**Background**

Growers spray orchards, rice and hillsides where tractors cannot go. They need a battery-powered agricultural spraying drone that one person can bring in a pickup, unfold, fill and fly. We make farm-machinery components in series on our own lines. We want a product whose wearing parts we can also supply as cheap spares.

**Goals**

- Carry 40 L (40 kg) of spray liquid and empty the tank within one flight.
- Fly 0.1 h at 13 kW from a 52.22 V pack, the voltage of our chargers.
- Weigh 50 kg ready to fly without liquid. Lift off at up to 101 kg.
- Land under control with a full tank if one drive fails.
- Let the pilot change droplet size in flight, and show the remaining liquid within 1 L.

**Constraints**

- Ready to fly, it stands on a 3.5 m square pad. Folded, it fits 1.4 x 1.1 x 1.0 m.
- One person folds and unfolds it without tools. It must be able to tell that an arm is not secured.
- The pack weighs no more than 15 kg and is changed without tools.
- The tank takes a 75 mm filling hose from above.
- Fully loaded, it stands on a 15 degree side slope. Apart from the landing gear, nothing hangs lower than 140 mm.
- It lives in crop chemicals, dust and sun, and is hosed down daily.
- A damaged blade is changed in the field with one hand tool.
- Volume is 30,000 a year. Factory cost without the pack is at most 4,500 dollars, and a spare blade at most 10 dollars.

---

**What 101 kg asks of four corners**

At 101 kg each corner lifts 101 x 9.81 / 4 = 248 N, so I use 250 N. For gusts and a failed drive I size the arms for twice that, 500 N.

**Eight rotors on four arms**

Four single rotors would be simplest, but one failure brings the aircraft down. A flat ring of eight fits the 3.5 m pad with propellers of about 1.0 m. Its disc area is slightly more than that of four 1.37 m discs, but it needs eight folding arms and eight locks. I choose four arms with two counter-turning rotors each.

The propellers are 1372 mm across. That leaves about 60 mm between the front and rear discs, so they can hardly grow. The blades of a pair run 242 mm apart.

**A tank that drops through the frame**

A tank slung wholly below the frame would raise the frame by about 280 mm. The folded height would then be about 1.1 m, over the limit. So the tank hangs through an open rectangle of two cross frames and two side beams, with the battery behind it.

The tank rests on three 50 kg load cells. They weigh the liquid, which a float cannot do while it sloshes. A float switch still reports the low level.

The skids stand 448 mm apart. With the centre of mass about 0.5 m up, the aircraft tips at atan(224 / 500) = 24 degrees.

**Turning the propellers**

Ideal hover at 94 kg over 5.9 m² of disc takes about 7.4 kW, so 13 kW allows an overall efficiency of 57%. That is 1,625 W a motor. At 85% motor efficiency and an estimated 1,550 rpm, the shaft torque is 8.5 N m.

The bought windings, 100 x 33 mm and 48 rpm/V, give 9 N m steadily and 18 N m at peak. They drive directly, on two 6805 bearings. If one motor stops, its partner needs about 17 N m at 2,190 rpm. The back EMF is then 46 V, which a fresh pack covers but a sagged one does not. By then the tank is lighter, unless it was refilled on the same pack or carried about unsprayed. So the avionics refuse takeoff, and in flight call for a landing, when the tank holds more than the pack's charge allows, a limit still to be tested.

**Blades at ten dollars**

Laid-up carbon blades would be lighter, but the spare price rules them out. I mould them in glass-filled nylon. The section is too thick for one shot, so a core is moulded first and covered with the same nylon.

A blade weighs about 0.34 kg with its centre 0.30 m out. At 2,500 rpm it pulls 0.34 x 0.30 x 262² = 7 kN. A 10 mm shoulder screw takes this, held at both ends between the rotor's cap and a bridge clamp. Bending and fatigue of its M8 neck and of the nylon eye are not worked out yet.

**Arms that fold past each other**

The front arms fold back and low, the rear arms forward and high. Each turns on a tilted 8 mm pivot, and clips on the side beams hold the tubes.

At 500 N the pivot sees 500 x 0.767 = 384 N m. Over cheeks 48 mm apart that is 8 kN each, and over ears 67 mm apart 5.7 kN. That shears the hardened pin at 114 MPa, or about 190 MPa at the end that is tapped M5. Ears and cheeks lie 9.7 mm apart, so the pin also bends under 55 N m: about 1,100 MPa, or 1,300 MPa at the tapped end. Unless the stop screws are shown to share this, the pin must be thicker. Where the tube leaves its root the moment is 324 N m. The 50 x 46 mm tube has a section modulus of 3,480 mm³, so the stress is 93 MPa. Carbon saves about 0.27 kg an arm against aluminium of the same size.

A link and cam lever pull the arm against two set screws. The cam shuts 12 degrees past centre, and a nylon catch hooks over the lever. A proximity switch 0.5 mm under the lever reports an open lock.

**Droplets set by speed**

Fixed nozzles tie droplet size to flow. I use two 66 mm ribbed discs under the rear rotors, whose speed sets the droplets. Emptying 40 L in 6 minutes takes 3.3 L/min a disc. At 12,000 rpm the rim runs at 41 m/s, and throwing that flow needs 0.056 x 41 x 0.033 = 0.076 N m. The motor gives 0.06 N m steadily and 0.1 N m at peak, so full flow is limited to about 9,500 rpm.

Two magnetically coupled pumps need no shaft seal. At 6 L/min and 1.5 bar each does 15 W of work. At 40% efficiency that is 0.03 N m, against 0.12 N m rated.

**Tooling for 30,000 a year**

- Cross frames, hinges, arm roots and motor housings are die-cast in A380 with draft. Only working faces, bores and threads are machined.
- The side beams are extruded, and the skids are bent 28 mm tube.
- The tank is blown polyethylene with 2.8 mm walls and large radii. Its threaded collar and pump tray are moulded apart and welded on.
- Nose and tail shells are 2 mm ASA, which stands sunlight. The battery housing is flame-retardant PC-ABS.

Bought parts include the carbon tubes, windings, bearings, cells and their manager, pump and atomizer motors, valves, load cells and aerials. Radar and camera come as motorised units with 0.03 and 0.05 N m at peak.

**Current and liquid through the hinges**

Hover draws 13,000 / 52.2 = 250 A, and the pack's plug bears 400 A. Two pairs of AWG6 leads inside the side beams feed the front arms at 72 A a pair. Each controller sits on the tube beside its motor, so the phase leads are only 100 mm long.

Leads and hose pass the hinge with slack and are gripped by a slit bush in the tube. On the main boards each pin-out of the small JST GH plugs has its own pin count, which keeps a plug out of a differently wired socket.

**Building and mending it**

The frame comes first, with boards, load cells and skids. Arms, motors and the pre-built nose follow, then the leak-tested tank from above. Propellers go on before the rod aerials and spray lances, because the lower clamps pass over their stems. Shells, battery, latch and tail cover close the job.

A blade comes off with one screw and a 5 mm key. To lift the tank out, the battery comes out first, then two hose couplings and one cable are parted. The strainer unscrews from below and drains the tank.

**Verdicts**

- **40 L payload:** to be tested by filling.
- **50 kg without liquid:** missed, at an estimated 54 kg. Solid blades and die castings are the price of cheap tooling. I see no cheap way to shed 4 kg: will the buyer accept 54 kg, or pay for lighter castings and for blades above 10 dollars?
- **101 kg takeoff:** to be tested. With a full tank it weighs 94 kg. At 101 kg each motor needs 8.5 x 101 / 94 = 9.1 N m, just over its steady torque but half its peak. The liquid lies 135 mm ahead of the rotors' middle, which adds about 135 x 40 / 94 / 717 = 8% in front: 9.2 N m even at 94 kg. It needs stronger windings or a tank farther back.
- **0.1 h at 13 kW, 52.22 V:** met on paper. It takes 1.30 kWh of 14 x 3.73 V x 30 Ah = 1.57 kWh. Sag and heat at 250 A, or 8.3 C, are to be checked with the cell maker.
- **Landing after a drive failure:** to be tested. Left alone, a front motor needs 17 x 1.08 = 18.4 N m, over its peak, so the controls must first learn to shift load to the next arms.
- **Emptying in one flight:** to be tested; the pumps are estimated at 12 L/min together. At 12,000 rpm the discs' motors stretch it to 6 x 0.076 / 0.06 = 7.6 minutes, so the finest droplets miss it until stronger motors are chosen.
- **Droplet size in flight:** met, but the finest setting needs reduced flow.
- **Remaining liquid within 1 L:** to be tested in flight.
- **3.5 m pad:** met, 3.15 x 2.81 m.
- **Folded size:** met, about 1.2 x 0.95 x 0.85 m.
- **Folding without tools, arm warning:** met, by thumb catch, lever and switch.
- **Pack:** met, about 12 kg with a thumb latch.
- **75 mm filling hose:** met, with a 95 mm opening.
- **15 degree slope:** met, 24 degrees.
- **140 mm clearance:** met, about 165 mm ready to fly. Folded, the rod aerials hang lowest, at about 150 mm, which leaves 10 mm for sag. They reach 56 mm past their stems; 40 mm more would bring them down to about 110 mm. A quarter wave at 2.4 GHz takes 31 mm, so it fits, but their range is to be tested.
- **Chemicals and daily hosing:** missed. The boards have no varnish in the model yet, and their plugs are not sealed. Sealed ones must replace them, which need more room, so the boards have to be laid out anew, varnished and then tested with chemicals and hose. Dust and sun aren't shown: all plastics but the ASA need UV-stable grades, and the open motors a dust test.
- **Blade change:** met, with one 5 mm key.
- **30,000 a year:** the processes suit it.
- **Factory cost and blade price:** still to be costed before release.

Other weak spots remain. Full-tank hover exceeds the front motors' steady torque. The blades would twist to divergence at an estimated 3,400 rpm, or 2,900 when moist, against a top speed of 2,500 at the pack's nominal voltage. A full pack at 58.8 V could spin them unloaded to 48 x 58.8 = 2,820 rpm, so without a cap the moist margin would be thin. The controllers therefore hold the rotors to 2,400 rpm, a margin of 2,900 / 2,400 = 1.21, still to be proved by spinning moist blades at summer heat, which softens them further. The motor feeds have only the pack's own protection. Each needs a fuse that still carries a lone motor's peak current, 18 N m at 0.2 N m/A = 90 A, yet blows before its AWG10 lead overheats. Its type and its place on the main boards have to be worked out. The hinge castings need a fatigue test.

The model below has neither the sealed plugs nor the motor fuses yet. Both hold up its release, and so do the pivot pins, the blades' screws and eyes, the front motors and the tests of the limit on liquid, the moist blades and the aerials' range, the costing and the buyer's answer on the 54 kg.

design.py (build123d, millimetres) builds the pieces and their assembly, and ends with product, the parts list, where each made piece names the folder of its shop programs. Part 1 of 5:

FILE: design.py
"""Crop-spraying multirotor: eight rotors in four coaxial pairs on folding arms, a 40 L drop-in tank and two spinning atomizers.

The nose points to -y. Arms count front left, front right, rear left, rear right; on each, the upper motor comes first.
"""

import math
from collections import namedtuple
from functools import cache

from build123d import *


# ---------------------------------------------------------------- sizes

FRONT, REAR = 0, 1
ENDS, SIDES = (FRONT, REAR), (1, -1)
DRAFT, TIGHT = 1.5, 0.04
PITCH = {3: 0.5, 4: 0.7, 5: 0.8, 6: 1.0, 8: 1.25, 10: 1.5, 24: 3}
CLEARANCE = {3: 3.4, 4: 4.5, 5: 5.5, 6: 6.6}
PILOT = {2.9: 2.3, 3.5: 2.8}

# Arms, front and rear
PIVOT = ((224, -330, 484), (238, 188, 582))
ARM_SWEEP = (-29, 43.5)
ARM_RISE = (7.5, -2.5)
ARM_LENGTH = (767, 750)
HINGE_CANT = (6, -8)  # toward the fold: the front arms fold low, the rear arms high
POD_CANT = (-7.5, -3.5)
POD_LEAN = 3
FOLD = (116, 130)
TUBE_D, TUBE_BORE, TUBE_PAST = 50, 46, 33
BUSH_X, BUSH_L, BUSH_HOSE, LOOM_D = 171, 8, 14.5, 14
ROOT_PIN_X, SMALL_PIN_D, PEG_X, PEG_D = 80, 4, -20, 6  # they set the pods' cant

# Hinge and lock
PIVOT_OFFSET, PIN_D, PIVOT_BORE, RUNNING_D, PRESSED_D = 20, 8, 8.03, 8.1, 7.97
FLANGE_ANGLE, FLANGE_BACK, FLANGE_T = (32, 46), (31, 45), 7
EAR_IN, EAR_FACE, EAR_OUT, CHEEK_IN, CHEEK_OUT, SPACER_D = 30, 35, 37, 19.7, 28, 20
HINGE_BOLTS = [(v, z) for v in (1, -43) for z in (19, -19)]
HINGE_WAY, HINGE_WAY_D, SEAT_END, SEAT_DEPTH = -21, 32, -21, 13
STOP_X, COLLAR_X, SLEEVE_X, SENSOR_X = 40, 48, 120, 131
STOP_SCREW, STOP_GAP, SENSOR_GAP = (-21, 24), 1, 0.5
LINK_X, LINK_Y, LINK_LENGTH, LINK_AF, LINK_END = 28, -44, 35, 12, 7
CAM_R, CAM_THROW, CAM_PAST, CAM_SQUEEZE = 10, 5, 12, 0.03  # the cam shuts 12 degrees past dead centre
LEVER_W, LEVER_REST, LEVER_T, FORK_W, FORK_TIP = 26, -35, 4.5, 12.5, -50
CATCH_W, CATCH_T, CATCH_ROOT, CATCH_BARB, CATCH_OPEN = 18, 1.6, -25.5, 2, 10
LEVER_SLOT, LEVER_OPEN, LINK_OPEN, LEVER_SWING, LINK_SWING = 11, 68, 32, (102, 108), (32, 63)

# Motor, from its mounting face
MOTOR_Z = 54
STATOR_D, STATOR_BORE, STATOR_Z, STATOR_H, STATOR_TEETH = 100, 70, 11, 33, 36
BELL_D, BELL_BORE, BELL_Z, BELL_TOP = 110, 106, 8, 47.5
SHAFT_D, SHAFT_BORE, BEARING_D, BEARING_W = 25, 20, 37, 7  # bearing 6805-2RS with C3 clearance
BEARING_SEAT, SHAFT_SEAT, BEARING_Z, HUB_TOP, CAP_TOP, SHAFT_HEAD = BEARING_D + 0.02, SHAFT_D + 0.01, (3, 36), 43, 60, 2  # H7 and k5
BEARING_SPACER = (SHAFT_D + 3, SHAFT_D + 0.2, BEARING_Z[1] - BEARING_Z[0] - BEARING_W)
CIRCLIP_GROOVE, CIRCLIP_T, CIRCLIP_ROOM = 23.9, 1.2, 34.2  # DIN 471, 25 mm shaft, with the room that its lugs take
LUG_IN, LUG_OUT, LUG_H, LEAD_R = 47, 52, 11, 47
FAN_D, FAN_Z, FAN_T, FAN_VANES, FAN_SCREW_R = 134, 55, 2, 24, 30
STEM_D, STEM_BORE, STEM_GRIP, STEM_END, STEM_SCREW_R, STEM_PILOT = 17.7, 16, 9, 112, 27, 2.5
STEM_HOLE_Z, STEM_HOLE_D, STEM_BUSH_L, STEM_BUSH_BORE = 99, 4.1, 10, 18.15

# Propeller
PROP_D, BLADE_PIVOT, BLADE_ROOT_D, BLADE_ROOT_T, BLADE_WASHER_T, BLADE_PIN_D, CLAMP_T = 1372, 35, 38, 12, 1, 10, 6
BLADE_FOLD, BLADES_ASIDE, BLADES_STOWED = 106, 60, (8, 12)
DAMPER, DAMPER_GROOVE, BLADE_BUSH_D = (22, 2.5), 1.9, 14  # O-ring and bush in the blade root
CORE_EDGES, CORE_SECTION = (0.07, 0.76), ((0.1, 0.32), (0.34, 0.46), (0.74, 0.2))  # shares of chord and thickness
CORE_EYE, CORE_PIPS = (32.5, 5.2), ((145, 22), (230, -8), (330, 20), (440, 0))
BLADE_Z = CAP_TOP + BLADE_WASHER_T + BLADE_ROOT_T / 2
CLAMP_Z = 2 * BLADE_Z - CAP_TOP
BLADE_ROWS = [(6.5, 31, 11, 0), (35, 38, 11, 3), (65, 52, 10, 11), (105, 75, 10, 20), (132, 87, 9.6, 21), (160, 92, 9.2, 19),
              (270, 87, 8.3, 14.5), (390, 72, 6.9, 11), (480, 62, 5.7, 9.3), (PROP_D / 2 - BLADE_PIVOT, 40, 3.2, 7)]  # station, chord, thickness, pitch
ROTOR_ANGLE = (60, 28, 72, 125, 100, 138, 12, 170)
ROTOR_HAND = (-1, 1, 1, -1, 1, -1, -1, 1)  # 1 turns anticlockwise, seen from above

# Pod
WAIST_BOLT, WAIST_GAP, WAIST_BOSS, POD_WAY_D = (12, 30.5), 1, 9, 18
BARREL_R, BARREL_SHIFT, BARREL_BELT, BARREL_H, BARREL_WALL = 76, 15, 26, 60, 2
BARREL_SCREWS = ((-50, 42), (56, 45))
ESC_X, ESC_HALF, ESC_DECK, ESC_BOARD_Z, ESC_ROOF, ESC_SPLIT = -116, (55, 28), 28, 30.8, 38, -27
ESC_FINS, FIN_PITCH, TRAY_VENTS = 11, 4.65, (26, 35, 44)
ESC_SCREWS = [(x, y) for x in (-20, 47) for y in (20.5, -20.5)]
SUPPLY_LANDS, PHASE_LANDS, LEAD_WINDOW = [(-3, y, 3.4) for y in (4, -4)], [(46, y, 3.4) for y in (6.5, 0, -6.5)], (-33, 11, -12, 12, 11)
ESC_BOARD, ESC_EAR, ESC_EAR_H, BOARD_T = (103, 49), 32.5, 8, 1.6
BRIDGE_X, BRIDGE_HALF, BRIDGE_LAND, CAPACITOR_X = 9.5, (8, 19.5), 34.2, 34.5
PIPE_D, PIPE_WALL, PIPE_X, PIPE_BEND, PIPE_RETURN, PIPE_END, PIPE_SEAT, VALVE_X = 8, 0.8, 2.5, 12, 16, -182, 41, 52
KNEE_Z, CRANK_END, ATOMIZER_X, ATOMIZER_Z, ATOMIZER_D, ATOMIZER_INLET = -234, (-78, -302), -90, -356, 44, 33
LANCE_WALL, LANCE_GAP, LANCE_EAR, LANCE_SCREWS = 2.5, 0.2, 5, ((18.5, -176), (-18.5, -176), (-118.5, -335))
ATOMIZER_SCREWS, ATOMIZER_SEAT = [(x, z) for x in (7, -7) for z in (10, 31)], 24.6
DISC_D, DISC_RIBS, DISC_SHAFT, DISC_HUB = 66, 24, 5, (-13, -21)

# Frame
FRAME_PITCH, WEB_Y, FRAME_Z = 11, (-316, 172), 480
FRAME_DEPTH, FRAME_TOP, FRAME_BOTTOM, FRAME_WALL, ROOF_T, FLOOR_T = 78, 38, 41, 3, 5.2, 4
BEAM_X, BEAM_W, BEAM_H, BEAM_WALL, BEAM_FLANGE, TONGUE = 175, 31, 60, 3, 4, 72
TONGUE_RIBS = (25.5, 14, 3, -9)
BEAM_BOLTS = ((15, 14), (11, -16), (39, 10), (36, -17), (64, 5), (61, -17))
MAIN_BOARD, MAIN_BOARD_SCREWS, MAIN_BOARD_LIFT = (190, 62), [(x, y) for x in (48, -48) for y in (26, -26)], 10
MAIN_BOARD_T, TRUNK_LANDS, SOCKET_LANDS = 3, [(x, y, 5.2) for x in (54, -54) for y in (-4, -18.5)], [(x, 16, 7.2) for x in (15, -15)]
TERMINAL_D, TERMINAL_H, LUG_T = 9, 18, 1.5
TIE_H, ARM_TIE, TRUNK_TIE, LEG_PAD_T = 20, (154, 2), (-50, 12), 6
CLIP_AT, CLIP_W, CLIP_T, CLIP_FOOT, CLIP_MOUTH, CLIP_SCREWS = (150, 355), 18, 7, 5, 44.5, ((18, 13), (18, -13), (-12, 0))
CLIP_MOUTH_Y = (-1, 1.5)  # the mouth lies on the folding tube's way
CELL_H, CELL_BALL, CELL_PAD, CELL_SCREWS, CELL_LEAD, CELL_BOOT, CELL_ALONG, FRONT_CELL_Y = 12, 7, 10, (-58, -42), -50, 6, 305, 36

# Landing gear
LEG_D, LEG_WALL, LEG_BEND, TRACK, SPLAY = 28, 1.5, 56, 448, 6.3
LOOP = [(-352, 446), (-404, 115), (-356, 14), (-252, 14), (-135, 126), (112, 126), (232, 14), (402, 14), (210, 540)]  # y, z
SOCKET_FLOOR, SOCKET_LENGTH, SOCKET_PIN, SOCKET_FLANGE = 15, 64, 44, 6
SOCKET_BOLTS = ((-26, 19), (-26, -19), (-46, 0))
CROSSBAR_D, CROSSBAR_WALL, CROSSBAR_Z, CROSSBAR_GAP = 22, 1.5, 206, 17
TEE_SCREWS, TEE_PIN, TEE_EAR, TEE_BOSS, TEE_GAP = ((25, 23), (20, -23)), 48, 6, 17, 0.2

# Tank and spray system
TANK_WALL, TANK_R, TANK_BLEND, TANK_FRONT, TANK_REAR, TANK_HALF, TANK_TOP, TANK_FLOOR = 2.8, 14, 4, -303, 22, 213, 706, 243
NECK_AT, NECK_TILT, NECK_D, NECK_H, NECK_LEAD, COLLAR_WALL, CAP_D = (131, -92, 712), 7, 106, 32, 6, 2.5, 122
TANK_BELLY, TANK_PLAY = (-268, 12), 1.5
THREAD_DEPTH, THREAD_PLAY, THREAD_Z, CAP_LUGS, CAP_LUG_ARC = 2.5, 0.5, 17, 6, 30
OUTLET_Y, FLOAT_Y, GROMMET_HOLE, GROMMET_SEAT, GROMMET_T = -32, -110, 21, 5.3, 2.8
TRAY_T, PUMP_DROP, PUMP_X, PUMP_BOLT_R, PUMP_FACE, PUMP_PORT, PUMP_INLET = 3, 38, 25, 27, 15, 9, -13
MAGNET_Z, MAGNET_L, MAGNET_BORE, MAGNET_FLAT, IMPELLER_END = 20, 14, 12, 5.2, 34.7
SPINDLE_D, SPINDLE_Z, SPINDLE_HEAD, PUMP_BUSH, CUP_FLOOR = 4, (11, 45), 2, (7, 24), 36.5
SUMP_DEPTH, DRAIN_D, DRAIN_END, HOSE_CLAMPS = 55, 24, -64, (32, 80)
PUMP_FEET = [(x, y) for x in (95, -95) for y in (36, -36)]
METER_Y, METER_HALF, METER_SCREW = 105, 17, 22
SPRAY_Y, SPRAY_BOARD, SPRAY_SCREWS, SPRAY_LIFT = 88, (92, 62), [(x, y) for x in (40, -40) for y in (26, -26)], 7

# Battery
BATTERY_AT, BATTERY_HALF, BATTERY_H, BATTERY_WALL, BATTERY_DRAFT, LID_H = (0, 97, 353), (138.5, 66.5), 275, 2.5, 0.75, 30
LID_SCREWS = [(x, y) for x in (143, -143) for y in (42, -42)]
PLUG_Y, PLUG_SCREW, BUSBAR_X, BUSBAR_Y, BUSBAR_Z, BUSBAR_W, BUSBAR_T, HANDLE_X = 98, 42, 16, 40, 286, 24, 3.04, 62
GUIDE_SCREWS, GUIDE_RAMP = ((-100, 185), (-30, 200), (15, 222), (15, 196)), (165, 217)
BUTTON_X, GUIDE_PIN_X, SOCKET_EAR_X, DATA_BLADE_X = 100, 26.5, 38, 2.5
LATCH_W, LATCH_HUB, LATCH_FLOOR, LATCH_HOOK, LATCH_OPEN, LATCH_SCREW, LEDGE = 24, 5, 3.5, 12, 25, (23, 2), 5
SPRING_D, SPRING_WIRE, SPRING_FITTED, SPRING_FREE, SPRING_Y = 8, 0.7, 15, 20, 15

# Nose and tail
SHELL_WALL, SHELL_R, NOSE_SEAM, NOSE_CHIN, NOSE_TIP, DECK_T = 2, 5, 507, 438, -538, 3
DECK_Z, FACE_END, BELLY_FLOOR = FRAME_Z + FRAME_TOP, -419, 398
DECK_SCREWS = [(s * x, y) for s in SIDES for x, y in ((146, -328), (162, -328), (146, -378), (162, -378), (35, -380))]
HOOD_SCREWS = [(s * x, y) for s in SIDES for x, y in ((126, -435), (154, -402))]
RADAR_Y, RADAR_D, RADAR_SEAM, RADAR_TOP, RADAR_SCREW_R, RADAR_FOOT, SCANNER_SCREW = -460, 76, 596, 686, 48, 5, 24
MODULE_AT, MODULE_LEAN, MODULE_HALF, MODULE_SCREW, MODULE_BOARD = (73, -428, 541), 20, (17, 39), 32, (28, 72)
INERTIAL_UNIT, INERTIAL_Y, LINK_MODULE, LINK_MODULE_Y, MODULE_ROOF = (12, 12, 7), 17, (22, 32, 3.3), -11, 5.7
STEREO_Y, STEREO_Z, STEREO_BASE, STEREO_SCREW = -497, 485, 112, 28
LAMP_X, LAMP_Y, LAMP_Z, LAMP_LENSES, LAMP_SCREW = 160, -455, 466, 39, 9
TAB_T, CHIN_Z, FACE_SCREW, GIMBAL_SCREW, BELLY_SCREW = 6, 463, 39, 11, (70, -64)
CAMERA_AT = (0, -508, 379)
AERIAL_AT, AERIAL_STUD, TAIL_SCREW, TAIL_TOP = (152, -62), 8, (88, -55), 68
HOSE_WAY, TANK_WAY, FLOOR_WAY_D, REAR_RADAR_SCREW = (90, -60), (-58, -56), 20, 32

# ---------------------------------------------------------------- features

XY, XZ, YZ, FLIP = Location(), Plane.XZ.location, Plane.YZ.location, Rot(180, 0, 0)
Drilled = namedtuple("Drilled", "seat d start end kind")


def sin(angle):
    return math.sin(math.radians(angle))


def cos(angle):
    return math.cos(math.radians(angle))


def tan(angle):
    return math.tan(math.radians(angle))


def at(place, x=0, y=0, z=0):
    """A point of a place."""
    return (place * Pos(x, y, z)).position


def way(place, x=0, y=0, z=0):
    """A direction of a place."""
    return (at(place, x, y, z) - place.position).normalized()


def placed(origin, x_dir, z_dir):
    return Plane(origin, x_dir=x_dir, z_dir=z_dir).location


def spots(points, z=0, on=XY):
    return [on * Pos(x, y, z) for x, y in points]


def around(count, start=0, radius=0):
    return [Rot(0, 0, start + 360 * k / count) * Pos(radius, 0, 0) for k in range(count)]


def each(places, inner):
    return [a * b for a in places for b in inner]


def within(place, places):
    return [place.inverse() * p for p in places]


def oblong(x0, x1, y0, y1, r=0):
    return [(x0, y0, r), (x1, y0, r), (x1, y1, r), (x0, y1, r)]


def centred(half_x, half_y, r=0):
    return oblong(-half_x, half_x, -half_y, half_y, r)


def symmetric(points):
    """An outline from its half at +x."""
    return [*points, *((-p[0], *p[1:]) for p in reversed(points))]


def corner(before, point, after, r):
    """Start, middle and end of the arc that rounds a corner."""
    if not r:
        return [point]
    a, b = (before - point).normalized(), (after - point).normalized()
    half = a.get_angle(b) / 2
    return [point + a * (r / tan(half)), point + (a + b).normalized() * (r / sin(half) - r), point + b * (r / tan(half))]


def trace(points, z=0, closed=True):
    """Lines through (x, y) or (x, y, corner radius)."""
    v = [Vector(p[0], p[1], z) for p in points]
    turns = [corner(v[k - 1], v[k], v[(k + 1) % len(v)], (*p, 0)[2]) for k, p in enumerate(points)]
    edges = []
    for turn, following in zip(turns, turns[1:] + turns[:closed]):
        if len(turn) == 3:
            edges.append(Edge.make_three_point_arc(*turn))
        if (following[0] - turn[-1]).length > 1e-6:
            edges.append(Edge.make_line(turn[-1], following[0]))
    return Wire(edges)


def sketch(points, z=0, on=XY):
    return on * Face(trace(points, z))


def profile(points):
    """The half section (radius, z) of a round piece."""
    return sketch(points, on=XZ)


def inset(points, by):
    """An outline moved inward."""
    v = [Vector(p[0], p[1]) for p in points]
    sense = math.copysign(1, sum(v[k - 1].cross(v[k]).Z for k in range(len(v))))
    moved = []
    for k, p in enumerate(points):
        a, b = (v[k] - v[k - 1]).normalized(), (v[(k + 1) % len(v)] - v[k]).normalized()
        q = v[k] + Vector(0, 0, sense).cross(a + b) * (by / (1 + a.dot(b)))
        r = (*p, 0)[2]
        moved.append((q.X, q.Y, r and max(r - by * sense * math.copysign(1, a.cross(b).Z), 0.3)))
    return moved


def prism(points, z0, z1, draft=0):
    """An outline drawn from z0 to z1, narrowing by its draft."""
    if not draft:
        return Solid.extrude(sketch(points, z0), (0, 0, z1 - z0))
    return Solid.make_loft([trace(points, z0), trace(inset(points, abs(z1 - z0) * tan(draft)), z1)], ruled=True)


def rod(d, z0, z1, draft=0):
    """A circle drawn from z0 to z1, narrowing by its draft."""
    base, length = Plane((0, 0, z0), x_dir=(1, 0, 0), z_dir=(0, 0, z1 - z0)), abs(z1 - z0)
    return Solid.make_cone(d / 2, d / 2 - length * tan(draft), length, base) if draft else Solid.make_cylinder(d / 2, length, base)


def turned(points):
    return Solid.revolve(profile(points), 360, Axis.Z)


def join(solid, on=XY, mode=Mode.ADD):
    """Adds a solid to the piece being built, at one place or a pattern of places."""
    add([place * solid for place in (on if isinstance(on, list) else [on])], mode=mode)


def cut(solid, on=XY):
    join(solid, on, Mode.SUBTRACT)


def pad(points, z0, z1, draft=0, on=XY):
    join(prism(points, z0, z1, draft), on)


def pocket(points, z0, z1, draft=0, on=XY):
    cut(prism(points, z0, z1, draft), on)


def boss(d, z0, z1, draft=0, on=XY):
    join(rod(d, z0, z1, draft), on)


def bore(d, z0, z1, draft=0, on=XY):
    cut(rod(d, z0, z1, draft), on)


def keep(x0, x1, y0, y1, z0, z1):
    add(prism(oblong(x0, x1, y0, y1), z0, z1), mode=Mode.INTERSECT)


def facet(point, bearing, lean):
    """A face through a point. It looks toward the bearing (0 is +x, -90 the nose), and upward by its lean."""
    return Vector(point), Vector(cos(lean) * cos(bearing), cos(lean) * sin(bearing), sin(lean))


def across(v):
    return Vector(-v.X, v.Y, v.Z)


def both(*facets):
    return [*facets, *((across(p), across(n)) for p, n in facets)]


def faceted(facets, r=0, depth=0):
    """The body inside some facets with its edges rounded by r, or what lies deeper in it than depth."""
    body = Solid.make_box(2000, 2000, 2000, Plane((-1000, -1000, -1000)))
    for point, normal in facets:
        body = body.split(Plane(point - normal * (r or depth), z_dir=normal), keep=Keep.BOTTOM)
    return body.offset_3d([], r - depth) if r else body


def well(depth, floor=2, d=8, height=70):
    """A screw well in a shell, grown by depth; its underside lies on z = 0."""
    return rod(d + 2 * depth, floor - depth, height, -DRAFT)


def holes(seats, d, start, end, kind="drill"):
    """Holes under screw seats, from start to end below each; kind is drill, ream or tap."""
    return [Drilled(seat, d, start, end, kind) for seat in seats]


def drill(rows):
    """Cuts holes as drill and tap leave them: the drill runs three pitches past a thread and ends in its point."""
    tools = []
    for seat, d, start, end, kind in rows:
        core, deep = (d - PITCH[d], end + 3 * PITCH[d]) if kind == "tap" else (d, end)
        step = [(core / 2, -end), (core / 2, -deep)] if kind == "tap" else []
        tools.append(seat * turned([(0, 0.5 - start), (d / 2, 0.5 - start), (d / 2, -end), *step, (0, -deep - 0.3 * core)]))
    add(tools, mode=Mode.SUBTRACT)


# ---------------------------------------------------------------- places

ARMS = [(end, side) for end in ENDS for side in SIDES]


def arm_axes(end, side, cant):
    """Along an arm, toward its fold, and upward."""
    along = facet((0, 0, 0), ARM_SWEEP[end], ARM_RISE[end])[1]
    level = facet((0, 0, 0), ARM_SWEEP[end] + (90, -90)[end], 0)[1]
    up = facet((0, 0, 0), ARM_SWEEP[end], ARM_RISE[end] + 90)[1]
    axes = along, level * cos(cant) - up * sin(cant), up * cos(cant) + level * sin(cant)
    return [v if side > 0 else across(v) for v in axes]


def hinge_place(end, side):
    """At the pivot, x along the arm; the arm folds anticlockwise about z."""
    along, fold, _ = arm_axes(end, side, HINGE_CANT[end])
    return placed((side * PIVOT[end][0], *PIVOT[end][1:]), along, along.cross(fold))


def tip_place(end, side):
    along, _, up = arm_axes(end, side, POD_CANT[end])
    return placed(at(hinge_place(end, side), ARM_LENGTH[end], -PIVOT_OFFSET), along, up)


def upright(place):
    return place if way(place, z=1).Z > 0 else place * FLIP


def rotor_place(motor, angle):
    up = way(upright(motor), z=1)
    return placed(motor.position, (Vector(1, 0, 0) - up * up.X).rotate(Axis((0, 0, 0), up), angle), way(motor, z=1))


HINGES = [hinge_place(*arm) for arm in ARMS]
PIVOTS = [upright(p) for p in HINGES]
ROOTS = each(HINGES, [Pos(0, -PIVOT_OFFSET, 0)])
BUSHES = each(map(upright, ROOTS), [Pos(BUSH_X, 0, 0) * Rot(0, 90, 0)])
LINKS = each(ROOTS, [Pos(LINK_X, LINK_Y, 0)])
LEVERS = each(LINKS, [Pos(LINK_LENGTH, 0, 0)])
CAM_AT = (-CAM_THROW * cos(CAM_PAST), -CAM_THROW * sin(CAM_PAST))
CAM_SEAT = (LINK_X + LINK_LENGTH + CAM_AT[0], LINK_Y + CAM_AT[1])
CATCHES = [p * Pos(SENSOR_X, 0, 0) * Rot(0, 180 * (way(p, z=1).Z < 0), 0) * YZ for p in ROOTS]
ROOT_PIN = Pos(ROOT_PIN_X, 28.5, 0) * Rot(-90, 0, 0)
BRACKETS = [p * Rot(0, 0, FLANGE_ANGLE[end]) for p, (end, _) in zip(HINGES, ARMS)]
FLANGE = [Pos(-back, 0, 0) * YZ for back in FLANGE_BACK]
FLANGES = [p * FLANGE[end] for p, (end, _) in zip(BRACKETS, ARMS)]
ROOT_IN_BRACKET = [Rot(0, 0, -angle) * Pos(0, -PIVOT_OFFSET, 0) for angle in FLANGE_ANGLE]
HINGE_SEATS = each(FLANGES, spots(HINGE_BOLTS, FLANGE_T))
STOP_SEATS = spots([(STOP_SCREW[0], s * STOP_SCREW[1]) for s in SIDES], COLLAR_X - STOP_GAP, YZ)

TIPS = [tip_place(*arm) for arm in ARMS]
PODS = each(TIPS, [Rot(0, -POD_LEAN, 0)])
POD_HALVES = each(PODS, [XY, Rot(0, 180, 0)])
BARRELS = each(PODS, [XY, FLIP])
MOTORS = each(POD_HALVES, [Pos(0, 0, MOTOR_Z)])
ROTORS = [rotor_place(*pair) for pair in zip(MOTORS, ROTOR_ANGLE)]
BLADE_AXES = around(2, 0, BLADE_PIVOT)
BLADES_OUT = [p * Pos(0, 0, BLADE_Z) for p in each(ROTORS, BLADE_AXES)]
BLADES = [upright(p) for p in BLADES_OUT]
RIGHT_BLADES, LEFT_BLADES = ([p for b, p in enumerate(BLADES) if ROTOR_HAND[b // 2] == hand] for hand in SIDES)
ESCS = each(TIPS, [Pos(ESC_X, 0, 0) * Rot(turn, 0, 0) for turn in (-90, 90)])
ATOMIZERS = each(PODS[2:], [Pos(ATOMIZER_X, 0, ATOMIZER_Z)])
ATOMIZER_SEATS = [Pos(x, ATOMIZER_SEAT, z) * Rot(-90, 0, 0) for x, z in ATOMIZER_SCREWS]
LUG_SEATS = each(around(4, 45, LUG_OUT), [Rot(0, 90 + DRAFT, 0) * Pos(LUG_H / 2, 0, 0)])
WAIST_SEATS = [Pos(WAIST_BOLT[0], s * WAIST_BOLT[1], WAIST_BOSS) for s in SIDES]
FAN_SEATS = each(around(2, 90, FAN_SCREW_R), [Pos(0, 0, FAN_Z + FAN_T)])
STEM_SEATS = each(around(3, 0, STEM_SCREW_R), [FLIP * Pos(0, 0, 3)])
STEM_HOLE, STEM_KEY = Pos(0, 0, STEM_HOLE_Z) * XZ, Pos(0, 0, -6) * XZ * Pos(0, 0, 12)
BARREL_SEATS = [Pos(x, 6, z) * Rot(-90, 0, 0) for x, z in BARREL_SCREWS]

BEAM_LENGTH = (WEB_Y[REAR] - WEB_Y[FRONT]) / cos(FRAME_PITCH)
SLOPE = Pos(0, WEB_Y[FRONT], FRAME_Z) * Rot(FRAME_PITCH, 0, 0)
FRAMES = [Pos(SLOPE.position), Pos(at(SLOPE, y=BEAM_LENGTH)) * Rot(0, 0, 180)]
BEAMS = [SLOPE * Pos(s * BEAM_X, 0, 0) for s in SIDES]
FRAME_FLOOR = Pos(0, 0, -FRAME_BOTTOM) * Rot(1, 0, 0) * Rot(0, 180, 0)
FLOOR_WAYS = spots([TANK_WAY, *((s * HOSE_WAY[0], HOSE_WAY[1]) for s in SIDES)], on=FRAME_FLOOR)
BOARD_IN_FRAME = Pos(0, -MAIN_BOARD_LIFT, -2) * XZ
MAIN_BOARDS = each(FRAMES, [BOARD_IN_FRAME])
TERMINALS = each(MAIN_BOARDS, [Pos(x, y, MAIN_BOARD_T) for x, y, _ in TRUNK_LANDS])
BEAM_SEATS = [SLOPE * Pos(s * (BEAM_X + BEAM_W / 2), (y, BEAM_LENGTH - y)[end], (z, -z)[end]) * Rot(0, s * 90, 0) for end, s in ARMS for y, z in BEAM_BOLTS]
CELLS = each([FRAMES[FRONT] * Pos(0, FRONT_CELL_Y, FRAME_TOP), *each(BEAMS, [Pos(0, CELL_ALONG, BEAM_H / 2)])], [Rot(0, 0, 90)])
CELL_PADS = [Pos(at(p, z=CELL_H)) * Rot(tilt, 0, 0) for p, tilt in zip(CELLS, (-1, 1, 1))]
CELL_TOPS = [at(p, z=CELL_PAD) for p in CELL_PADS]
CELL_SEATS = each(CELLS, [Pos(x, 0, CELL_H) for x in CELL_SCREWS])


def clip_place(arm):
    """On a side beam, x outward and y toward the folded arm; and where that arm's tube passes."""
    end, side = ARMS[arm]
    folded = HINGES[arm] * Rot(0, 0, FOLD[end]) * Pos(0, -PIVOT_OFFSET, 0)
    along, foot = way(folded, x=1), at(SLOPE, side * (BEAM_X + BEAM_W / 2), CLIP_AT[end])
    normal = Vector(0, along.Y, along.Z).normalized()
    place = placed(foot, (side, 0, 0), normal * side)
    return place, at(place.inverse() * folded, (foot - folded.position).dot(normal) / along.dot(normal))


CLIPS = [clip_place(arm)[0] for arm in range(4)]
CLIP_SEAT = spots(CLIP_SCREWS, CLIP_FOOT, YZ)
CLIP_SEATS = each(CLIPS, CLIP_SEAT)

LOOPS = [Pos(s * TRACK / 2, 0, LEG_D / 2) * Rot(0, -s * SPLAY, 0) * YZ for s in SIDES]
LOOP_FLAT = [Vector(y, (z - LEG_D / 2) / cos(SPLAY)) for y, z in LOOP]


def socket_place(end, side):
    """Where a leg meets the frame: z down the leg, x outward."""
    loop, (top, knee) = LOOPS[side < 0], (LOOP_FLAT[:2], LOOP_FLAT[:-3:-1])[end]
    return placed(at(loop, *top), way(loop, z=side), way(loop, *(knee - top)))


def tee_place(socket, side):
    """Where a crossbar meets a leg: x along the bar, y up the leg."""
    down, inward = way(socket, z=1), Vector(-side, 0, 0)
    return placed(at(socket, z=(CROSSBAR_Z - socket.position.Z) / down.Z), inward, down.cross(inward))


SOCKETS = [socket_place(*arm) for arm in ARMS]
LEG_PADS = [placed(p.position, way(p, x=1), way(LOOPS[side < 0], (1, -1)[end] * tan(1), -1)) for p, (end, side) in zip(SOCKETS, ARMS)]
SOCKET_SEATS = each(LEG_PADS, spots(SOCKET_BOLTS, SOCKET_FLANGE))
TIE_MOUNTS = [FRAMES[end] * Pos(side * (1, -1)[end] * ARM_TIE[0], -FRAME_WALL, ARM_TIE[1]) * XZ for end, side in ARMS]
TIE_MOUNTS += [p * Pos(TRUNK_TIE[0], side * (1, -1)[end] * TRUNK_TIE[1], -LEG_PAD_T) * FLIP for p, (end, side) in zip(LEG_PADS, ARMS)]
LEG_SEAT = Pos(19, 0, SOCKET_PIN) * YZ
TEES = [tee_place(p, side) for p, (_, side) in zip(SOCKETS, ARMS)]
TEE_LEAN = sum(way(p, z=1).get_angle(Vector(-1, 0, 0)) - 90 for p in SOCKETS[::2]) / 2

NECK = Pos(NECK_AT) * Rot(0, NECK_TILT, 0)
TRAY = Pos(0, OUTLET_Y, TANK_FLOOR) * Rot(1, 0, 0)
PUMPS = [TRAY * Pos(s * PUMP_X, 0, -PUMP_DROP) * Rot(0, s * 90, 0) for s in SIDES]
PUMP_MOTORS = [p * Rot(0, 0, turn) for p, turn in zip(PUMPS, (180, 0))]
PUMP_BOLTS = around(4, 45, PUMP_BOLT_R)
METER = TRAY * Pos(0, METER_Y, -PUMP_DROP)
METER_SEATS = [Pos(s * METER_SCREW, METER_Y, 0) for s in SIDES]
SPRAY_BOX = TRAY * Pos(0, SPRAY_Y, 0)
FLOAT = TRAY * Pos(0, FLOAT_Y - OUTLET_Y, 0)
WET_GROMMETS = PUMPS + each([TRAY, FLOAT], [FLIP * Pos(0, 0, GROMMET_SEAT)])

BATTERY = Pos(BATTERY_AT)
LID = BATTERY * Pos(0, 0, BATTERY_H)
GUIDE_X = BEAM_X - BEAM_W / 2
GUIDES = [BATTERY * Pos(s * GUIDE_X, 0, 0) * YZ for s in SIDES]
GUIDE_SEATS = [BATTERY * Pos(s * (GUIDE_X - 3), y, z) * Rot(0, -s * 90, 0) for s in SIDES for y, z in GUIDE_SCREWS]
PLUG, REAR_TOP = LID * Pos(0, PLUG_Y, 0), at(FRAMES[REAR], z=FRAME_TOP).Z
CONNECTOR_SEATS = [Pos(s * SOCKET_EAR_X, PLUG.position.Y, REAR_TOP) for s in SIDES]
LATCH = Pos(0, PLUG.position.Y + 22 + LEDGE / 2, REAR_TOP + LATCH_FLOOR + LATCH_HUB)
LATCH_SEATS = [Pos(s * LATCH_SCREW[0], LATCH_SCREW[1], -LATCH_HUB) for s in SIDES]
LATCH_SPRING = LATCH * Pos(0, SPRING_Y, -LATCH_HUB)

DECK_TOP = DECK_Z + DECK_T
DECK_SEATS = spots(DECK_SCREWS, DECK_TOP + 1)
RADAR, RADAR_H = Pos(0, RADAR_Y, DECK_TOP), RADAR_SEAM - DECK_TOP
SCANNER = RADAR * Pos(0, 0, RADAR_H + 4)
HOOD_COLLAR = Plane((0, -505, 546), z_dir=(0, -sin(27), cos(27)))
RADAR_SEATS = each([RADAR], each(around(4, 45, RADAR_SCREW_R), [Pos(0, 0, RADAR_FOOT)]))
MODULES = [Pos(s * MODULE_AT[0], *MODULE_AT[1:]) * Rot(MODULE_LEAN, 0, 0) * Rot(0, s * MODULE_LEAN, 0) for s in SIDES]
MODULE_SEATS = each(MODULES, [Pos(0, s * MODULE_SCREW, 7.5) for s in SIDES])


def tab_face(x, y, z):
    """On the drafted front of a tab that hangs from the nose deck, z out of it and y upward."""
    return Pos(x, y, DECK_Z) * Rot(1, 0, 0) * XZ * Pos(0, z - DECK_Z, 0)


STEREO = tab_face(0, STEREO_Y, STEREO_Z)
LAMPS = [tab_face(s * LAMP_X, LAMP_Y, LAMP_Z) for s in SIDES]
STEREO_SEATS = [STEREO * Pos(s * STEREO_SCREW, 0, 16) for s in SIDES]
LAMP_SEATS = each(LAMPS, [Pos(s * LAMP_SCREW, 0, 8) for s in SIDES])
CHIN = tab_face(0, STEREO_Y, CHIN_Z)
FACE_SEATS = [CHIN * Pos(s * FACE_SCREW, 0, SHELL_WALL) for s in SIDES]
GIMBAL_SEATS = [CHIN * Pos(s * GIMBAL_SCREW, 0, 4) for s in SIDES]
BELLY_SEATS = [FRAMES[FRONT] * FRAME_FLOOR * Pos(s * BELLY_SCREW[0], BELLY_SCREW[1], SHELL_WALL) for s in SIDES]
AERIALS = [FRAMES[REAR] * Pos(s * AERIAL_AT[0], AERIAL_AT[1], FRAME_TOP) for s in SIDES]
TAIL_SEATS = [FRAMES[REAR] * Pos(s * TAIL_SCREW[0], TAIL_SCREW[1], FRAME_TOP + SHELL_WALL) for s in SIDES]
REAR_RADAR = FRAMES[REAR] * FRAME_FLOOR * Pos(0, -56, 0)
REAR_RADAR_SEATS = [REAR_RADAR * Pos(s * REAR_RADAR_SCREW, 0, 4) for s in SIDES]


# ---------------------------------------------------------------- tank and shells
# Each form is a piece's outer body, or what lies deeper in it than depth.


def tank_blocks():
    """The facets of the shoulders, the seats for the rear load cells, the belly, its cheeks and the hump."""
    shoulders = [facet((0, TANK_FRONT, 0), -90, 0), facet((0, TANK_REAR, 0), 90, 0), facet(CELL_TOPS[0], -90, -89), facet((0, -215, 539), 90, -74),
                 facet((0, TANK_FRONT, 650), -90, 74), facet((0, -100, TANK_TOP), 90, 89),
                 *both(facet((160, TANK_FRONT, 0), -48, 0), facet((TANK_HALF, -256, 0), 1, 0), facet((188, TANK_REAR, 0), 45, 0),
                       facet((TANK_HALF, -256, 634), -15, 46))]
    front, rear = TANK_BELLY
    belly = [facet((0, front, 0), -90, 0), facet((0, rear, 0), 90, 0), facet((0, 0, 640), 90, 89), (TRAY.position, way(TRAY, z=-1)),
             facet((0, front, 296), -90, -54),
             *both(facet((92, front, 0), -52, 0), facet((150, -225, 0), 1, 0), facet((150, -225, 300), -12, -50))]
    cheeks = [facet((0, -226, 0), -90, 0), facet((0, -112, 420), 90, -14), facet((0, -112, 420), 90, 30), facet((0, -200, 470), 90, 88),
              facet((0, -200, 312), 90, -88), *both(facet((157, -215, 0), 1, 0))]
    seats = [facet(CELL_TOPS[1], 90, -89), facet((0, -90, 0), -90, 0), facet((0, -2, 0), 90, 0), facet((0, 0, 630), 90, 89), *both(facet((196, 0, 0), 1, 0))]
    hump = [facet((0, -92, TANK_TOP + 15), 90, 89), facet((0, -100, TANK_TOP + 15), -90, 64), facet((0, -185, 0), -90, 0),
            facet((0, 6, 0), 90, 0), facet((0, 0, 645), 90, -89), facet((18, -92, TANK_TOP + 15), 1, 45), facet((52, 0, 0), 1, 0),
            facet((-140, -92, TANK_TOP + 15), -166, 44), facet((-196, 0, 0), 179, 0)]
    return shoulders, seats, belly, cheeks, hump


def thread_arc(root, crest, z, arc=360):
    """A stretch of the filler's trapezoidal thread, from its root radius to its crest."""
    back = root - 0.3 * (crest - root)
    section = profile([(back, z - 1.8), (crest, z - 0.8), (crest, z + 0.8), (back, z + 1.8)])
    return Solid.sweep(section, Wire([Edge.make_helix(NECK_LEAD, NECK_LEAD * arc / 360, root, (0, 0, z))]), is_frenet=True)


def tank_arch(depth):
    """A recess in the shoulders' front edge, before the front load cell."""
    return faceted([facet((0, TANK_FRONT + 10, 0), 90, 0), facet((0, -360, 0), -90, 0), facet((0, TANK_FRONT, 576), 90, 70), facet((0, 0, 505), 0, -90),
                    *both(facet((68, TANK_FRONT, 0), 20, 0))], 6, -depth)


@cache
def tank_form(depth):
    neck, top = NECK_D / 2 - COLLAR_WALL - depth, NECK_H - COLLAR_WALL + depth
    filler = turned([(0, -60), (70 - depth, -60), (70 - depth, -40 - depth / 3), (neck, 8 - depth / 3), (neck, top), (0, top)])
    with BuildPart() as form:
        first, *others = (faceted(facets, TANK_R, depth) for facets in tank_blocks())
        add(first)
        for block in [*others, NECK * Rot(0, 0, 180) * filler]:
            before = form.part
            add(block)
            fillet(new_edges(before, block, combined=form.part), TANK_BLEND + depth)
        before, arch = form.part, tank_arch(depth)
        cut(arch)
        fillet(new_edges(before, arch, combined=form.part), TANK_BLEND + 1.5 - depth)
    return form.part


def make_tank():
    with BuildPart() as tank:
        add(tank_form(0))
        cut(tank_form(TANK_WALL))
        drill(tank_holes())
    return tank.part


def tank_holes():
    return holes([TRAY * FLIP, FLOAT * FLIP], GROMMET_HOLE, 0, 6)


def make_filler_collar():
    """Spin-welded on to the tank's neck: it bears the thread and the sealing face."""
    r, neck, lip = NECK_D / 2, NECK_D / 2 - COLLAR_WALL, NECK_H - COLLAR_WALL
    with BuildPart() as collar:
        revolve(profile([(neck + 0.2, 12), (r + 0.1, 12), (r - 0.1, NECK_H), (neck - 3, NECK_H), (neck - 3, lip), (neck, lip)]), Axis.Z)
        for turn in range(2):
            join(thread_arc(r, r + THREAD_DEPTH, THREAD_Z + turn * NECK_LEAD), Rot(0, 0, 90))
    return collar.part


def cap_lugs():
    """Where each stretch of the cap's thread begins; its upper flank bears under the collar's."""
    return [Pos(0, 0, THREAD_Z + 0.7 + NECK_LEAD * k / CAP_LUGS) * turn for k, turn in enumerate(around(CAP_LUGS, 270))]


def cap_window():
    """Over a stretch of the thread, outside the gasket."""
    inner, outer = NECK_D / 2 + THREAD_PLAY - 0.1, NECK_D / 2 + THREAD_DEPTH + THREAD_PLAY + 0.3
    return Rot(0, 0, -1) * Solid.revolve(profile([(inner, 0.25), (outer, 0.25), (outer + 0.3, 26), (inner - 0.3, 26)]), CAP_LUG_ARC + 2, Axis.Z)


def make_tank_cap():
    """Screws on to the neck; the vent under its button lets air follow the liquid."""
    r, top, root = CAP_D / 2 - 2, NECK_H + 1.6, NECK_D / 2 + THREAD_DEPTH + THREAD_PLAY
    with BuildPart() as cap:
        revolve(profile([(root + 0.2, 14), (r + 2, 14), (r + 1.9, 16.5), (r, 16.5), (r - 0.4, top + 3, 1), (0, top + 3), (0, top), (43.8, top), (44, top - 4),
                         (46, top - 4), (46.1, top), (root, top)]), Axis.Z)
        pad(oblong(r - 1.5, r + 1.7, -1.5, 1.5, 0.8), 16, top - 1, 1, around(24))
        cut(cap_window(), cap_lugs())  # an interrupted thread under windows needs no unscrewing core
        join(thread_arc(root, root - THREAD_DEPTH, 0, CAP_LUG_ARC), cap_lugs())
        join(turned([(36, top + 2), (39, top + 2), (38.6, top + 8), (36.4, top + 8)]))
        pad(oblong(6, 52, -1.2, 1.2), top + 2, top + 7.5, 2, around(6))
        boss(16, top + 2, top + 12, 3)
        bore(11, top - 1, top + 9.5, 3)
        bore(4, top, top + 13)
    return cap.part


def make_vent_valve():
    """A duckbill under the cap's button: air comes in, liquid stays in. Drawn open."""
    with BuildPart() as valve:
        revolve(profile([(2, 0), (5.3, 0), (5.3, -3), (3.2, -3), (3.2, -7), (2.2, -12), (1.5, -12), (2, -7)]), Axis.Z)
    return valve.part


def nose_sides(lean, flank):
    return [facet((0, NOSE_TIP, NOSE_SEAM), -90, lean),
            *both(facet((55, NOSE_TIP, NOSE_SEAM), -67, lean), facet((187, -482, NOSE_SEAM), -11.7, flank))]


@cache
def hood_form(depth):
    under = facet((0, 0, 490), 0, -90)
    deck = [*nose_sides(18, 10), under, facet((0, -285, 507), 90, 3),
            *both(facet((203, -405, NOSE_SEAM), 0, 10), facet((160, -455, 526), -70, 71.5), facet((100, -350, 566), -50, 85))]
    ridge = [under, (at(MODULES[0], z=20), way(MODULES[0], z=1)), facet((60, -377, 594), -90, 68), facet((52, -450, 565), 180, 25),
             facet((60, -526, 520), -67, 25), facet((0, NOSE_TIP + 3, NOSE_SEAM), -90, 25), facet((70, -372, 595), 90, 35), facet((105, -434, 548), -12, 35)]
    collar = (RADAR * rod(122 - 2 * depth, -25, 85, 6)).split(HOOD_COLLAR.offset(-depth), keep=Keep.BOTTOM)
    with BuildPart() as form:
        add(faceted(deck, SHELL_R, depth))
        for facets in (ridge, both(*ridge)[len(ridge):]):
            add(faceted(facets, SHELL_R, depth))
        add(collar)
        cut(well(depth), spots(HOOD_SCREWS, DECK_TOP))
    return form.part


def hood_notches():
    """Room for the hinge brackets."""
    return [YZ * prism([(FACE_END, 500), (FACE_END + 3, 535, 5), (-300, 531), (-299, 500)], s * 184, s * 220) for s in SIDES]


def make_nose_hood():
    with BuildPart() as hood:
        add(hood_form(0))
        cut(hood_form(SHELL_WALL))
        keep(-250, 250, -600, TANK_FRONT - 4, NOSE_SEAM + 0.2, 700)
        bore(87, 0, 100, on=RADAR)
        for module in MODULES:  # windows over the cooling fins
            pocket([(*tuple(at(module, x, y, 20))[:2], r) for x, y, r in oblong(-11, 11, -44, 30, 3)], 515, 620)
        add(hood_notches(), mode=Mode.SUBTRACT)
        bore(CLEARANCE[4], -1, 3, on=spots(HOOD_SCREWS, DECK_TOP))
    return hood.part


@cache
def face_form(depth):
    facets = [*nose_sides(-12, -2), facet((0, -380, 0), 90, 0), facet((0, -400, 530), -90, 88), facet((0, -400, 415), -90, -88),
              facet((0, -528, 460), -90, -38), *both(facet((55, -528, 458), -67, -38))]
    with BuildPart() as form:
        add(faceted(facets, SHELL_R, depth))
        cut(rod(7.5 + 2 * depth, -depth, 50, -2), FACE_SEATS)
    return form.part


def make_nose_face():
    with BuildPart() as face:
        add(face_form(0))
        cut(face_form(SHELL_WALL))
        keep(-250, 250, -600, FACE_END, NOSE_CHIN, NOSE_SEAM - 0.2)
        for s in SIDES:
            pocket(oblong(s * LAMP_X - 20, s * LAMP_X + 20, 420, LAMP_Z + 37.5, 9), -LAMP_Y - 3, 560, on=XZ)
        bore(19, 505, 560, on=spots([(s * STEREO_BASE / 2, STEREO_Z) for s in SIDES], on=XZ))
        pocket(symmetric([(33, 430), (22, 460, 5)]), 490, 560, on=XZ)  # arch over the camera
        bore(CLEARANCE[4], 1, -3, on=FACE_SEATS)
    return face.part


@cache
def belly_form(depth):
    facets = [facet((0, -507, NOSE_CHIN), -90, -30), facet((0, -364, NOSE_CHIN), 90, -3), facet((0, 0, BELLY_FLOOR), 0, -90), facet((0, 0, 455), 0, 90),
              *both(facet((55, -507, NOSE_CHIN), -67, -30), facet((182, -440, NOSE_CHIN), -8, -28), facet((95, -364, NOSE_CHIN), 66, -3))]
    with BuildPart() as form:
        add(faceted(facets, SHELL_R, depth))
        cut(rod(7.5 + 2 * depth, -depth, 50, -2), BELLY_SEATS)
    return form.part


def belly_notches():
    """Room for the camera and the headlamps."""
    return [prism(oblong(-50, 30, -560, -452, 5), 380, 460, -1), *(prism(oblong(s * LAMP_X - 21, s * LAMP_X + 21, -520, LAMP_Y + 4), 426, 460, -1) for s in SIDES)]

def make_nose_belly():
    with BuildPart() as belly:
        add(belly_form(0))
        cut(belly_form(SHELL_WALL))
        rim = prism(centred(300, 600), NOSE_CHIN - 0.4, 470)
        cut(rim - [seat * rod(16, -6, 6) for seat in BELLY_SEATS])
        add(belly_notches(), mode=Mode.SUBTRACT)
        bore(CLEARANCE[4], 1, -3, on=BELLY_SEATS)
    return belly.part


@cache
def tail_form(depth):
    """Over the rear frame, in its coordinates: a cowl with a pedestal round each aerial."""
    cowl = [facet((0, 3.5, 45), 90, 2), facet((0, -FRAME_DEPTH - 10, 45), -90, 2), facet((0, 0, TAIL_TOP), 0, 90), facet((0, 0, -60), 0, -90),
            *both(facet((186, 0, 45), 0, 3), facet((186, 0, 52), 0, 40))]
    with BuildPart() as form:
        add(faceted(cowl, SHELL_R, depth))
        join(rod(48 - 2 * depth, 50, TAIL_TOP + 14 - depth, 5), spots([(s * AERIAL_AT[0], AERIAL_AT[1]) for s in SIDES]))
        cut(well(depth), spots([(s * TAIL_SCREW[0], TAIL_SCREW[1]) for s in SIDES], FRAME_TOP))
    return form.part


def tail_notches():
    """Room for the frame and its hinge brackets."""
    return [prism(oblong(-250, 250, -6, 20), -60, FRAME_TOP + 1), *(prism(oblong(s * 176, s * 251, -120, 21), -61, FRAME_TOP + 9) for s in SIDES)]


def make_tail_cover():
    with BuildPart() as cover:
        add(tail_form(0))
        cut(tail_form(SHELL_WALL))
        keep(-250, 250, -200, 50, -FRAME_BOTTOM - 1, 200)
        add(tail_notches(), mode=Mode.SUBTRACT)
        pocket(symmetric([(16, -81, 3), (16, -51, 3), (57, -51, 5), (57, 20)]), 0, 100)  # the battery's plug and latch pass here
        bore(37, 60, 100, on=within(FRAMES[REAR], each(AERIALS, [Pos(0, 0, -FRAME_TOP)])))
        bore(CLEARANCE[4], 1, -3, on=within(FRAMES[REAR], TAIL_SEATS))
    return cover.part


@cache
def barrel_form(depth):
    rim, slant = BELL_D / 2 + BARREL_WALL - depth, depth * 1.2
    rows = [(0, rim, -BARREL_H - depth), (0, rim, 4 - BARREL_H + depth / 2), (BARREL_SHIFT, BARREL_R - slant, -BARREL_BELT + depth / 3)]
    rows += [(x, r, -z) for x, r, z in reversed(rows)]
    with BuildPart() as form:
        loft([Face(Wire.make_circle(r, Plane((x, 0, z), x_dir=(0, -1, 0)))) for x, r, z in rows], ruled=True)
        pad(oblong(-70, -22 - depth, depth - 32, 32 - depth, 8 - depth), 3, depth - 53, DRAFT, XZ)  # neck toward the controllers
    return form.part


def barrel_posts(level):
    return [Pos(x, 0, level * z) * Rot(-90, 0, 0) for x, z in BARREL_SCREWS]


def barrel_room():
    with BuildPart() as room:
        add(barrel_form(BARREL_WALL))
        bore(10, -1, 80, -0.5, barrel_posts(1) + barrel_posts(-1))
    return room.part


def make_barrel_half():
    """Both halves are alike: the upper screws pass through this one, the lower ones bite into it."""
    upper, lower = barrel_posts(1), barrel_posts(-1)
    with BuildPart() as half:
        add(barrel_form(0))
        cut(barrel_room())
        join(prism(oblong(ESC_X + ESC_HALF[0] + 1.5, 100, -70, 70), 0, -100, 1), XZ, Mode.INTERSECT)
        bore(6.4, 6, 80, -0.5, upper)
        bore(3.2, -1, 7, -0.5, upper)
        bore(6.4, 10, 80, -0.5, lower)
        bore(PILOT[2.9] - 0.1, -1, 11, -0.5, lower)
    return half.part


@cache
def lance_form(depth):
    crank = Vector(CRANK_END[0], 0, CRANK_END[1] - KNEE_Z)
    cup, top = ATOMIZER_D / 2 + LANCE_WALL - depth, -MOTOR_Z - CLAMP_Z - 14 - depth
    with BuildPart() as form:
        join(turned([(0, top + 2), (19 - depth, top), (19 - depth, -165 + depth), (14 - depth, -166 + depth), (14 - depth, -196), (16.5 - depth, -202),
                     (16.5 - depth, KNEE_Z - 16 + depth, 15 - depth), (0, KNEE_Z - 16 + depth)]), Rot(0, 0, -90))
        boss(29 - 2 * depth, 0, crank.length, on=placed((0, 0, KNEE_Z), (0, -1, 0), crank))
        join(turned([(0, -284 - depth), (cup, -287 - depth, 12 - depth), (cup, ATOMIZER_Z + 0.1 - depth), (0, ATOMIZER_Z - 0.35 - depth)]), Pos(ATOMIZER_X, 0, 0) * Rot(0, 0, -90))
    return form.part


def lance_room():
    """With the seat of the stem and the hose's way out."""
    return lance_form(LANCE_WALL) + rod(STEM_D, -130, -170) + Pos(ATOMIZER_X + ATOMIZER_INLET, 0, 0) * rod(14, -285, -330)


def lance_half(hole_d, ear_h):
    """Clamps the stem at its top, with a peg in the stem's cross hole, and the atomizer motor at its foot; hose and cable run inside."""
    *ears, peg = (Pos(x, 0, z) * Rot(-90, 0, 0) for x, z in (*LANCE_SCREWS, (0, -MOTOR_Z - STEM_HOLE_Z)))
    with BuildPart() as half:
        add(lance_form(0))
        boss(11, -1, ear_h, 2, ears)
        cut(lance_room())
        join(turned([(STEM_D / 2, -162.2), (17.5, -161.6), (17.5, -164), (STEM_D / 2, -164)]), Rot(0, 0, -90))
        join(turned([(0, STEM_BORE / 2), (STEM_HOLE_D / 2 - 0.1, STEM_BORE / 2), (STEM_HOLE_D / 2 + 0.1, 17.5), (0, 17.5)]), peg)
        keep(-150, 50, LANCE_GAP, 50, -400, 0)
        bore(hole_d, -1, ear_h + 1, on=ears)
    return half.part


def make_lance_body():
    seats = each([Pos(ATOMIZER_X, 0, ATOMIZER_Z)], ATOMIZER_SEATS)
    with BuildPart() as body:
        add(lance_half(PILOT[2.9], LANCE_EAR + 3))
        boss(7, -2.7, 0, 3, seats)
        bore(CLEARANCE[3], 1, -6, on=seats)
    return body.part


def make_lance_cover():
    with BuildPart() as cover:
        add(lance_half(3.2, LANCE_EAR))
        mirror(about=Plane.XZ, mode=Mode.REPLACE)
    return cover.part


def make_radar_base():
    """Its skirt steps out under the hood's slanting collar; two shallow finger recesses lie above the step."""
    r, feet = RADAR_D / 2, around(4, 45, RADAR_SCREW_R)
    skirt = turned([(r + 4, 0), (r + 6.2, 0), (r + 1.8, RADAR_H), (r - 0.4, RADAR_H)])
    with BuildPart() as base:
        revolve(profile([(r + 2.5, 0), (r + 5, 0), (r + 0.6, RADAR_H), (r - 2.05, RADAR_H), (r - 2.15, RADAR_H + 4), (9, RADAR_H + 4), (9, RADAR_H + 1.5),
                         (r - 4.5, RADAR_H + 1.5), (r - 4.3, RADAR_H - 2.5), (r - 1.8, RADAR_H - 2.5)]), Axis.Z)
        add(skirt.split(Plane(RADAR.inverse() * HOOD_COLLAR.location).offset(-SHELL_WALL - 0.5), keep=Keep.BOTTOM))
        pocket(oblong(r + 1.3, r + 6, -6, 6, 0.5), 42, 70, -0.75, around(4, 45)[2:])
        pad([(-6.5, -5), (4, -4, 3), (4, 4, 3), (-6.5, 5)], 0, RADAR_FOOT, 2, feet)
        bore(CLEARANCE[3], 0, RADAR_FOOT + 1, on=feet)
        boss(6.5, RADAR_H + 2, RADAR_H - 4, 1, around(2, 0, SCANNER_SCREW))
        bore(PILOT[2.9], RADAR_H - 5, RADAR_H + 5, on=around(2, 0, SCANNER_SCREW))
    return base.part


def make_radome():
    r, h = RADAR_D / 2, RADAR_TOP - RADAR_SEAM
    with BuildPart() as radome:
        revolve(profile([(r - 2, 0), (r, 0), (r - 1.4, h, 4), (0, h), (0, h - 2), (r - 3.6, h - 2, 2)]), Axis.Z)
    return radome.part


def mean_line(row, hand, u):
    """The point of a blade's cambered mean line at the share u of the chord; it leads toward +y on a right-hand blade."""
    station, chord, _, pitch = row
    camber, ahead = 0.008 * pitch * chord * u * (1 - u), chord * (0.5 - u)
    return Vector(station, hand * ahead, ahead * tan(pitch) + camber)


def aerofoil(row, hand):
    """A NACA four-digit section with a blunt trailing edge. It is thickest close behind the lift, so that lift hardly twists it."""
    points = []
    for k in range(-5, 6):
        u = (k / 5) ** 2
        half = 5 * (row[2] - 0.3) * (0.2969 * u ** 0.5 - 0.126 * u - 0.3516 * u ** 2 + 0.2843 * u ** 3 - 0.1036 * u ** 4) + 0.5 * u
        points.append(mean_line(row, hand, u) + (0, 0, math.copysign(half, k)))
    return Wire([Edge.make_spline(points, parameters=list(range(len(points)))), Edge.make_line(points[-1], points[0])])


def core_section(row, hand):
    points = []
    for s, edge in zip(SIDES, CORE_EDGES):
        points += [mean_line(row, hand, u) + (0, 0, s * share * row[2] / 2) for u, share in ((edge, 0), *CORE_SECTION[::s])]
    return Wire.make_polygon(points)


@cache
def blade_form(hand):
    """A whole blade. Lift would twist it to divergence at 3400 rpm, or 2900 when moist; the controllers hold the rotors to 2400."""
    with BuildPart() as form:
        for span in (BLADE_ROWS[:6], BLADE_ROWS[5:]):  # out to the widest chord, and on to the tip
            join(Solid.make_loft([aerofoil(row, hand) for row in span]))
        Cylinder(BLADE_ROOT_D / 2, BLADE_ROOT_T, rotation=(0, 0, 180))
        Hole(BLADE_BUSH_D / 2 - TIGHT)
        r, floor = sum(DAMPER) / 2, BLADE_ROOT_T / 2 - DAMPER_GROOVE
        cut(turned([(r - 1.7, floor), (r + 1.7, floor), (r + 1.9, floor + 3), (r - 1.9, floor + 3)]))  # for the damper ring
    return form.part


@cache
def core_form(hand):
    """The blade's first shot; its pips and its gate's tab hold it in the mould of the second."""
    # the solid blade is moulded in two shots of one nylon, as one shot so thick would leave voids
    with BuildPart() as form:
        join(Solid.make_loft([core_section(row, hand) for row in BLADE_ROWS[:-1]], ruled=True))
        Cylinder(CORE_EYE[0] / 2, CORE_EYE[1], rotation=(0, 0, 180))
        pad(oblong(-BLADE_ROOT_D, 0, -1.5, 1.5), -1.5, 1.5)
        for x, y in CORE_PIPS:
            pad(centred(2, 2), -15, 15, on=Pos(x, hand * y, 0))
    return form.part


def blade_shot(hand, mode):
    with BuildPart() as shot:
        add(blade_form(hand))
        add(core_form(hand), mode=mode)
    return shot.part


def make_right_hand_blade_core():
    return blade_shot(1, Mode.INTERSECT)


def make_left_hand_blade_core():
    return blade_shot(-1, Mode.INTERSECT)


def make_right_hand_blade():
    return blade_shot(1, Mode.SUBTRACT)


def make_left_hand_blade():
    return blade_shot(-1, Mode.SUBTRACT)


# ---------------------------------------------------------------- landing gear


def loop_corners():
    """The centre line of a landing loop in its own plane, from socket floor to socket floor."""
    first, *middle, last = LOOP_FLAT
    return [first + (middle[0] - first).normalized() * SOCKET_FLOOR, *middle, last + (middle[-1] - last).normalized() * SOCKET_FLOOR]


def bent_tube(points, d, wall):
    path = trace(points, closed=False)
    with BuildPart() as tube:
        with BuildSketch(Plane(path @ 0, z_dir=path % 0)):
            Circle(d / 2)
            Circle(d / 2 - wall, mode=Mode.SUBTRACT)
        sweep(path=path)
    return tube.part


def landing_loop_path():
    first, *middle, last = loop_corners()
    return [(first.X, first.Y), *((p.X, p.Y, LEG_BEND) for p in middle), (last.X, last.Y)]


def landing_loop_holes():
    return holes(within(LOOPS[0], each(SOCKETS[::2], [LEG_SEAT])), 5.2, 4, 35)


def make_landing_loop():
    with BuildPart() as loop:
        add(bent_tube(landing_loop_path(), LEG_D, LEG_WALL))
        drill(landing_loop_holes())
    return loop.part


def crossbar_half(end):
    return TEES[2 * end].position.X - CROSSBAR_GAP


def crossbar_holes(end):
    return holes([Pos(s * (crossbar_half(end) + CROSSBAR_GAP - TEE_PIN), 0, CROSSBAR_D / 2) for s in SIDES], 3.8, 0, CROSSBAR_D + 2)


def crossbar(end):
    with BuildPart() as bar:
        with BuildSketch(Plane.YZ):
            Circle(CROSSBAR_D / 2)
            Circle(CROSSBAR_D / 2 - CROSSBAR_WALL, mode=Mode.SUBTRACT)
        extrude(amount=crossbar_half(end), both=True)
        drill(crossbar_holes(end))
    return bar.part


def make_front_crossbar():
    return crossbar(FRONT)


def make_rear_crossbar():
    return crossbar(REAR)


TEE_LEG, TEE_BAR = Rot(0, 0, -TEE_LEAN) * XZ * Rot(0, 0, -90), YZ * Rot(0, 0, -90)


def tee_room():
    return TEE_LEG * rod(LEG_D + 0.04, -80, 80) + TEE_BAR * rod(CROSSBAR_D + 0.04, 0, 100)
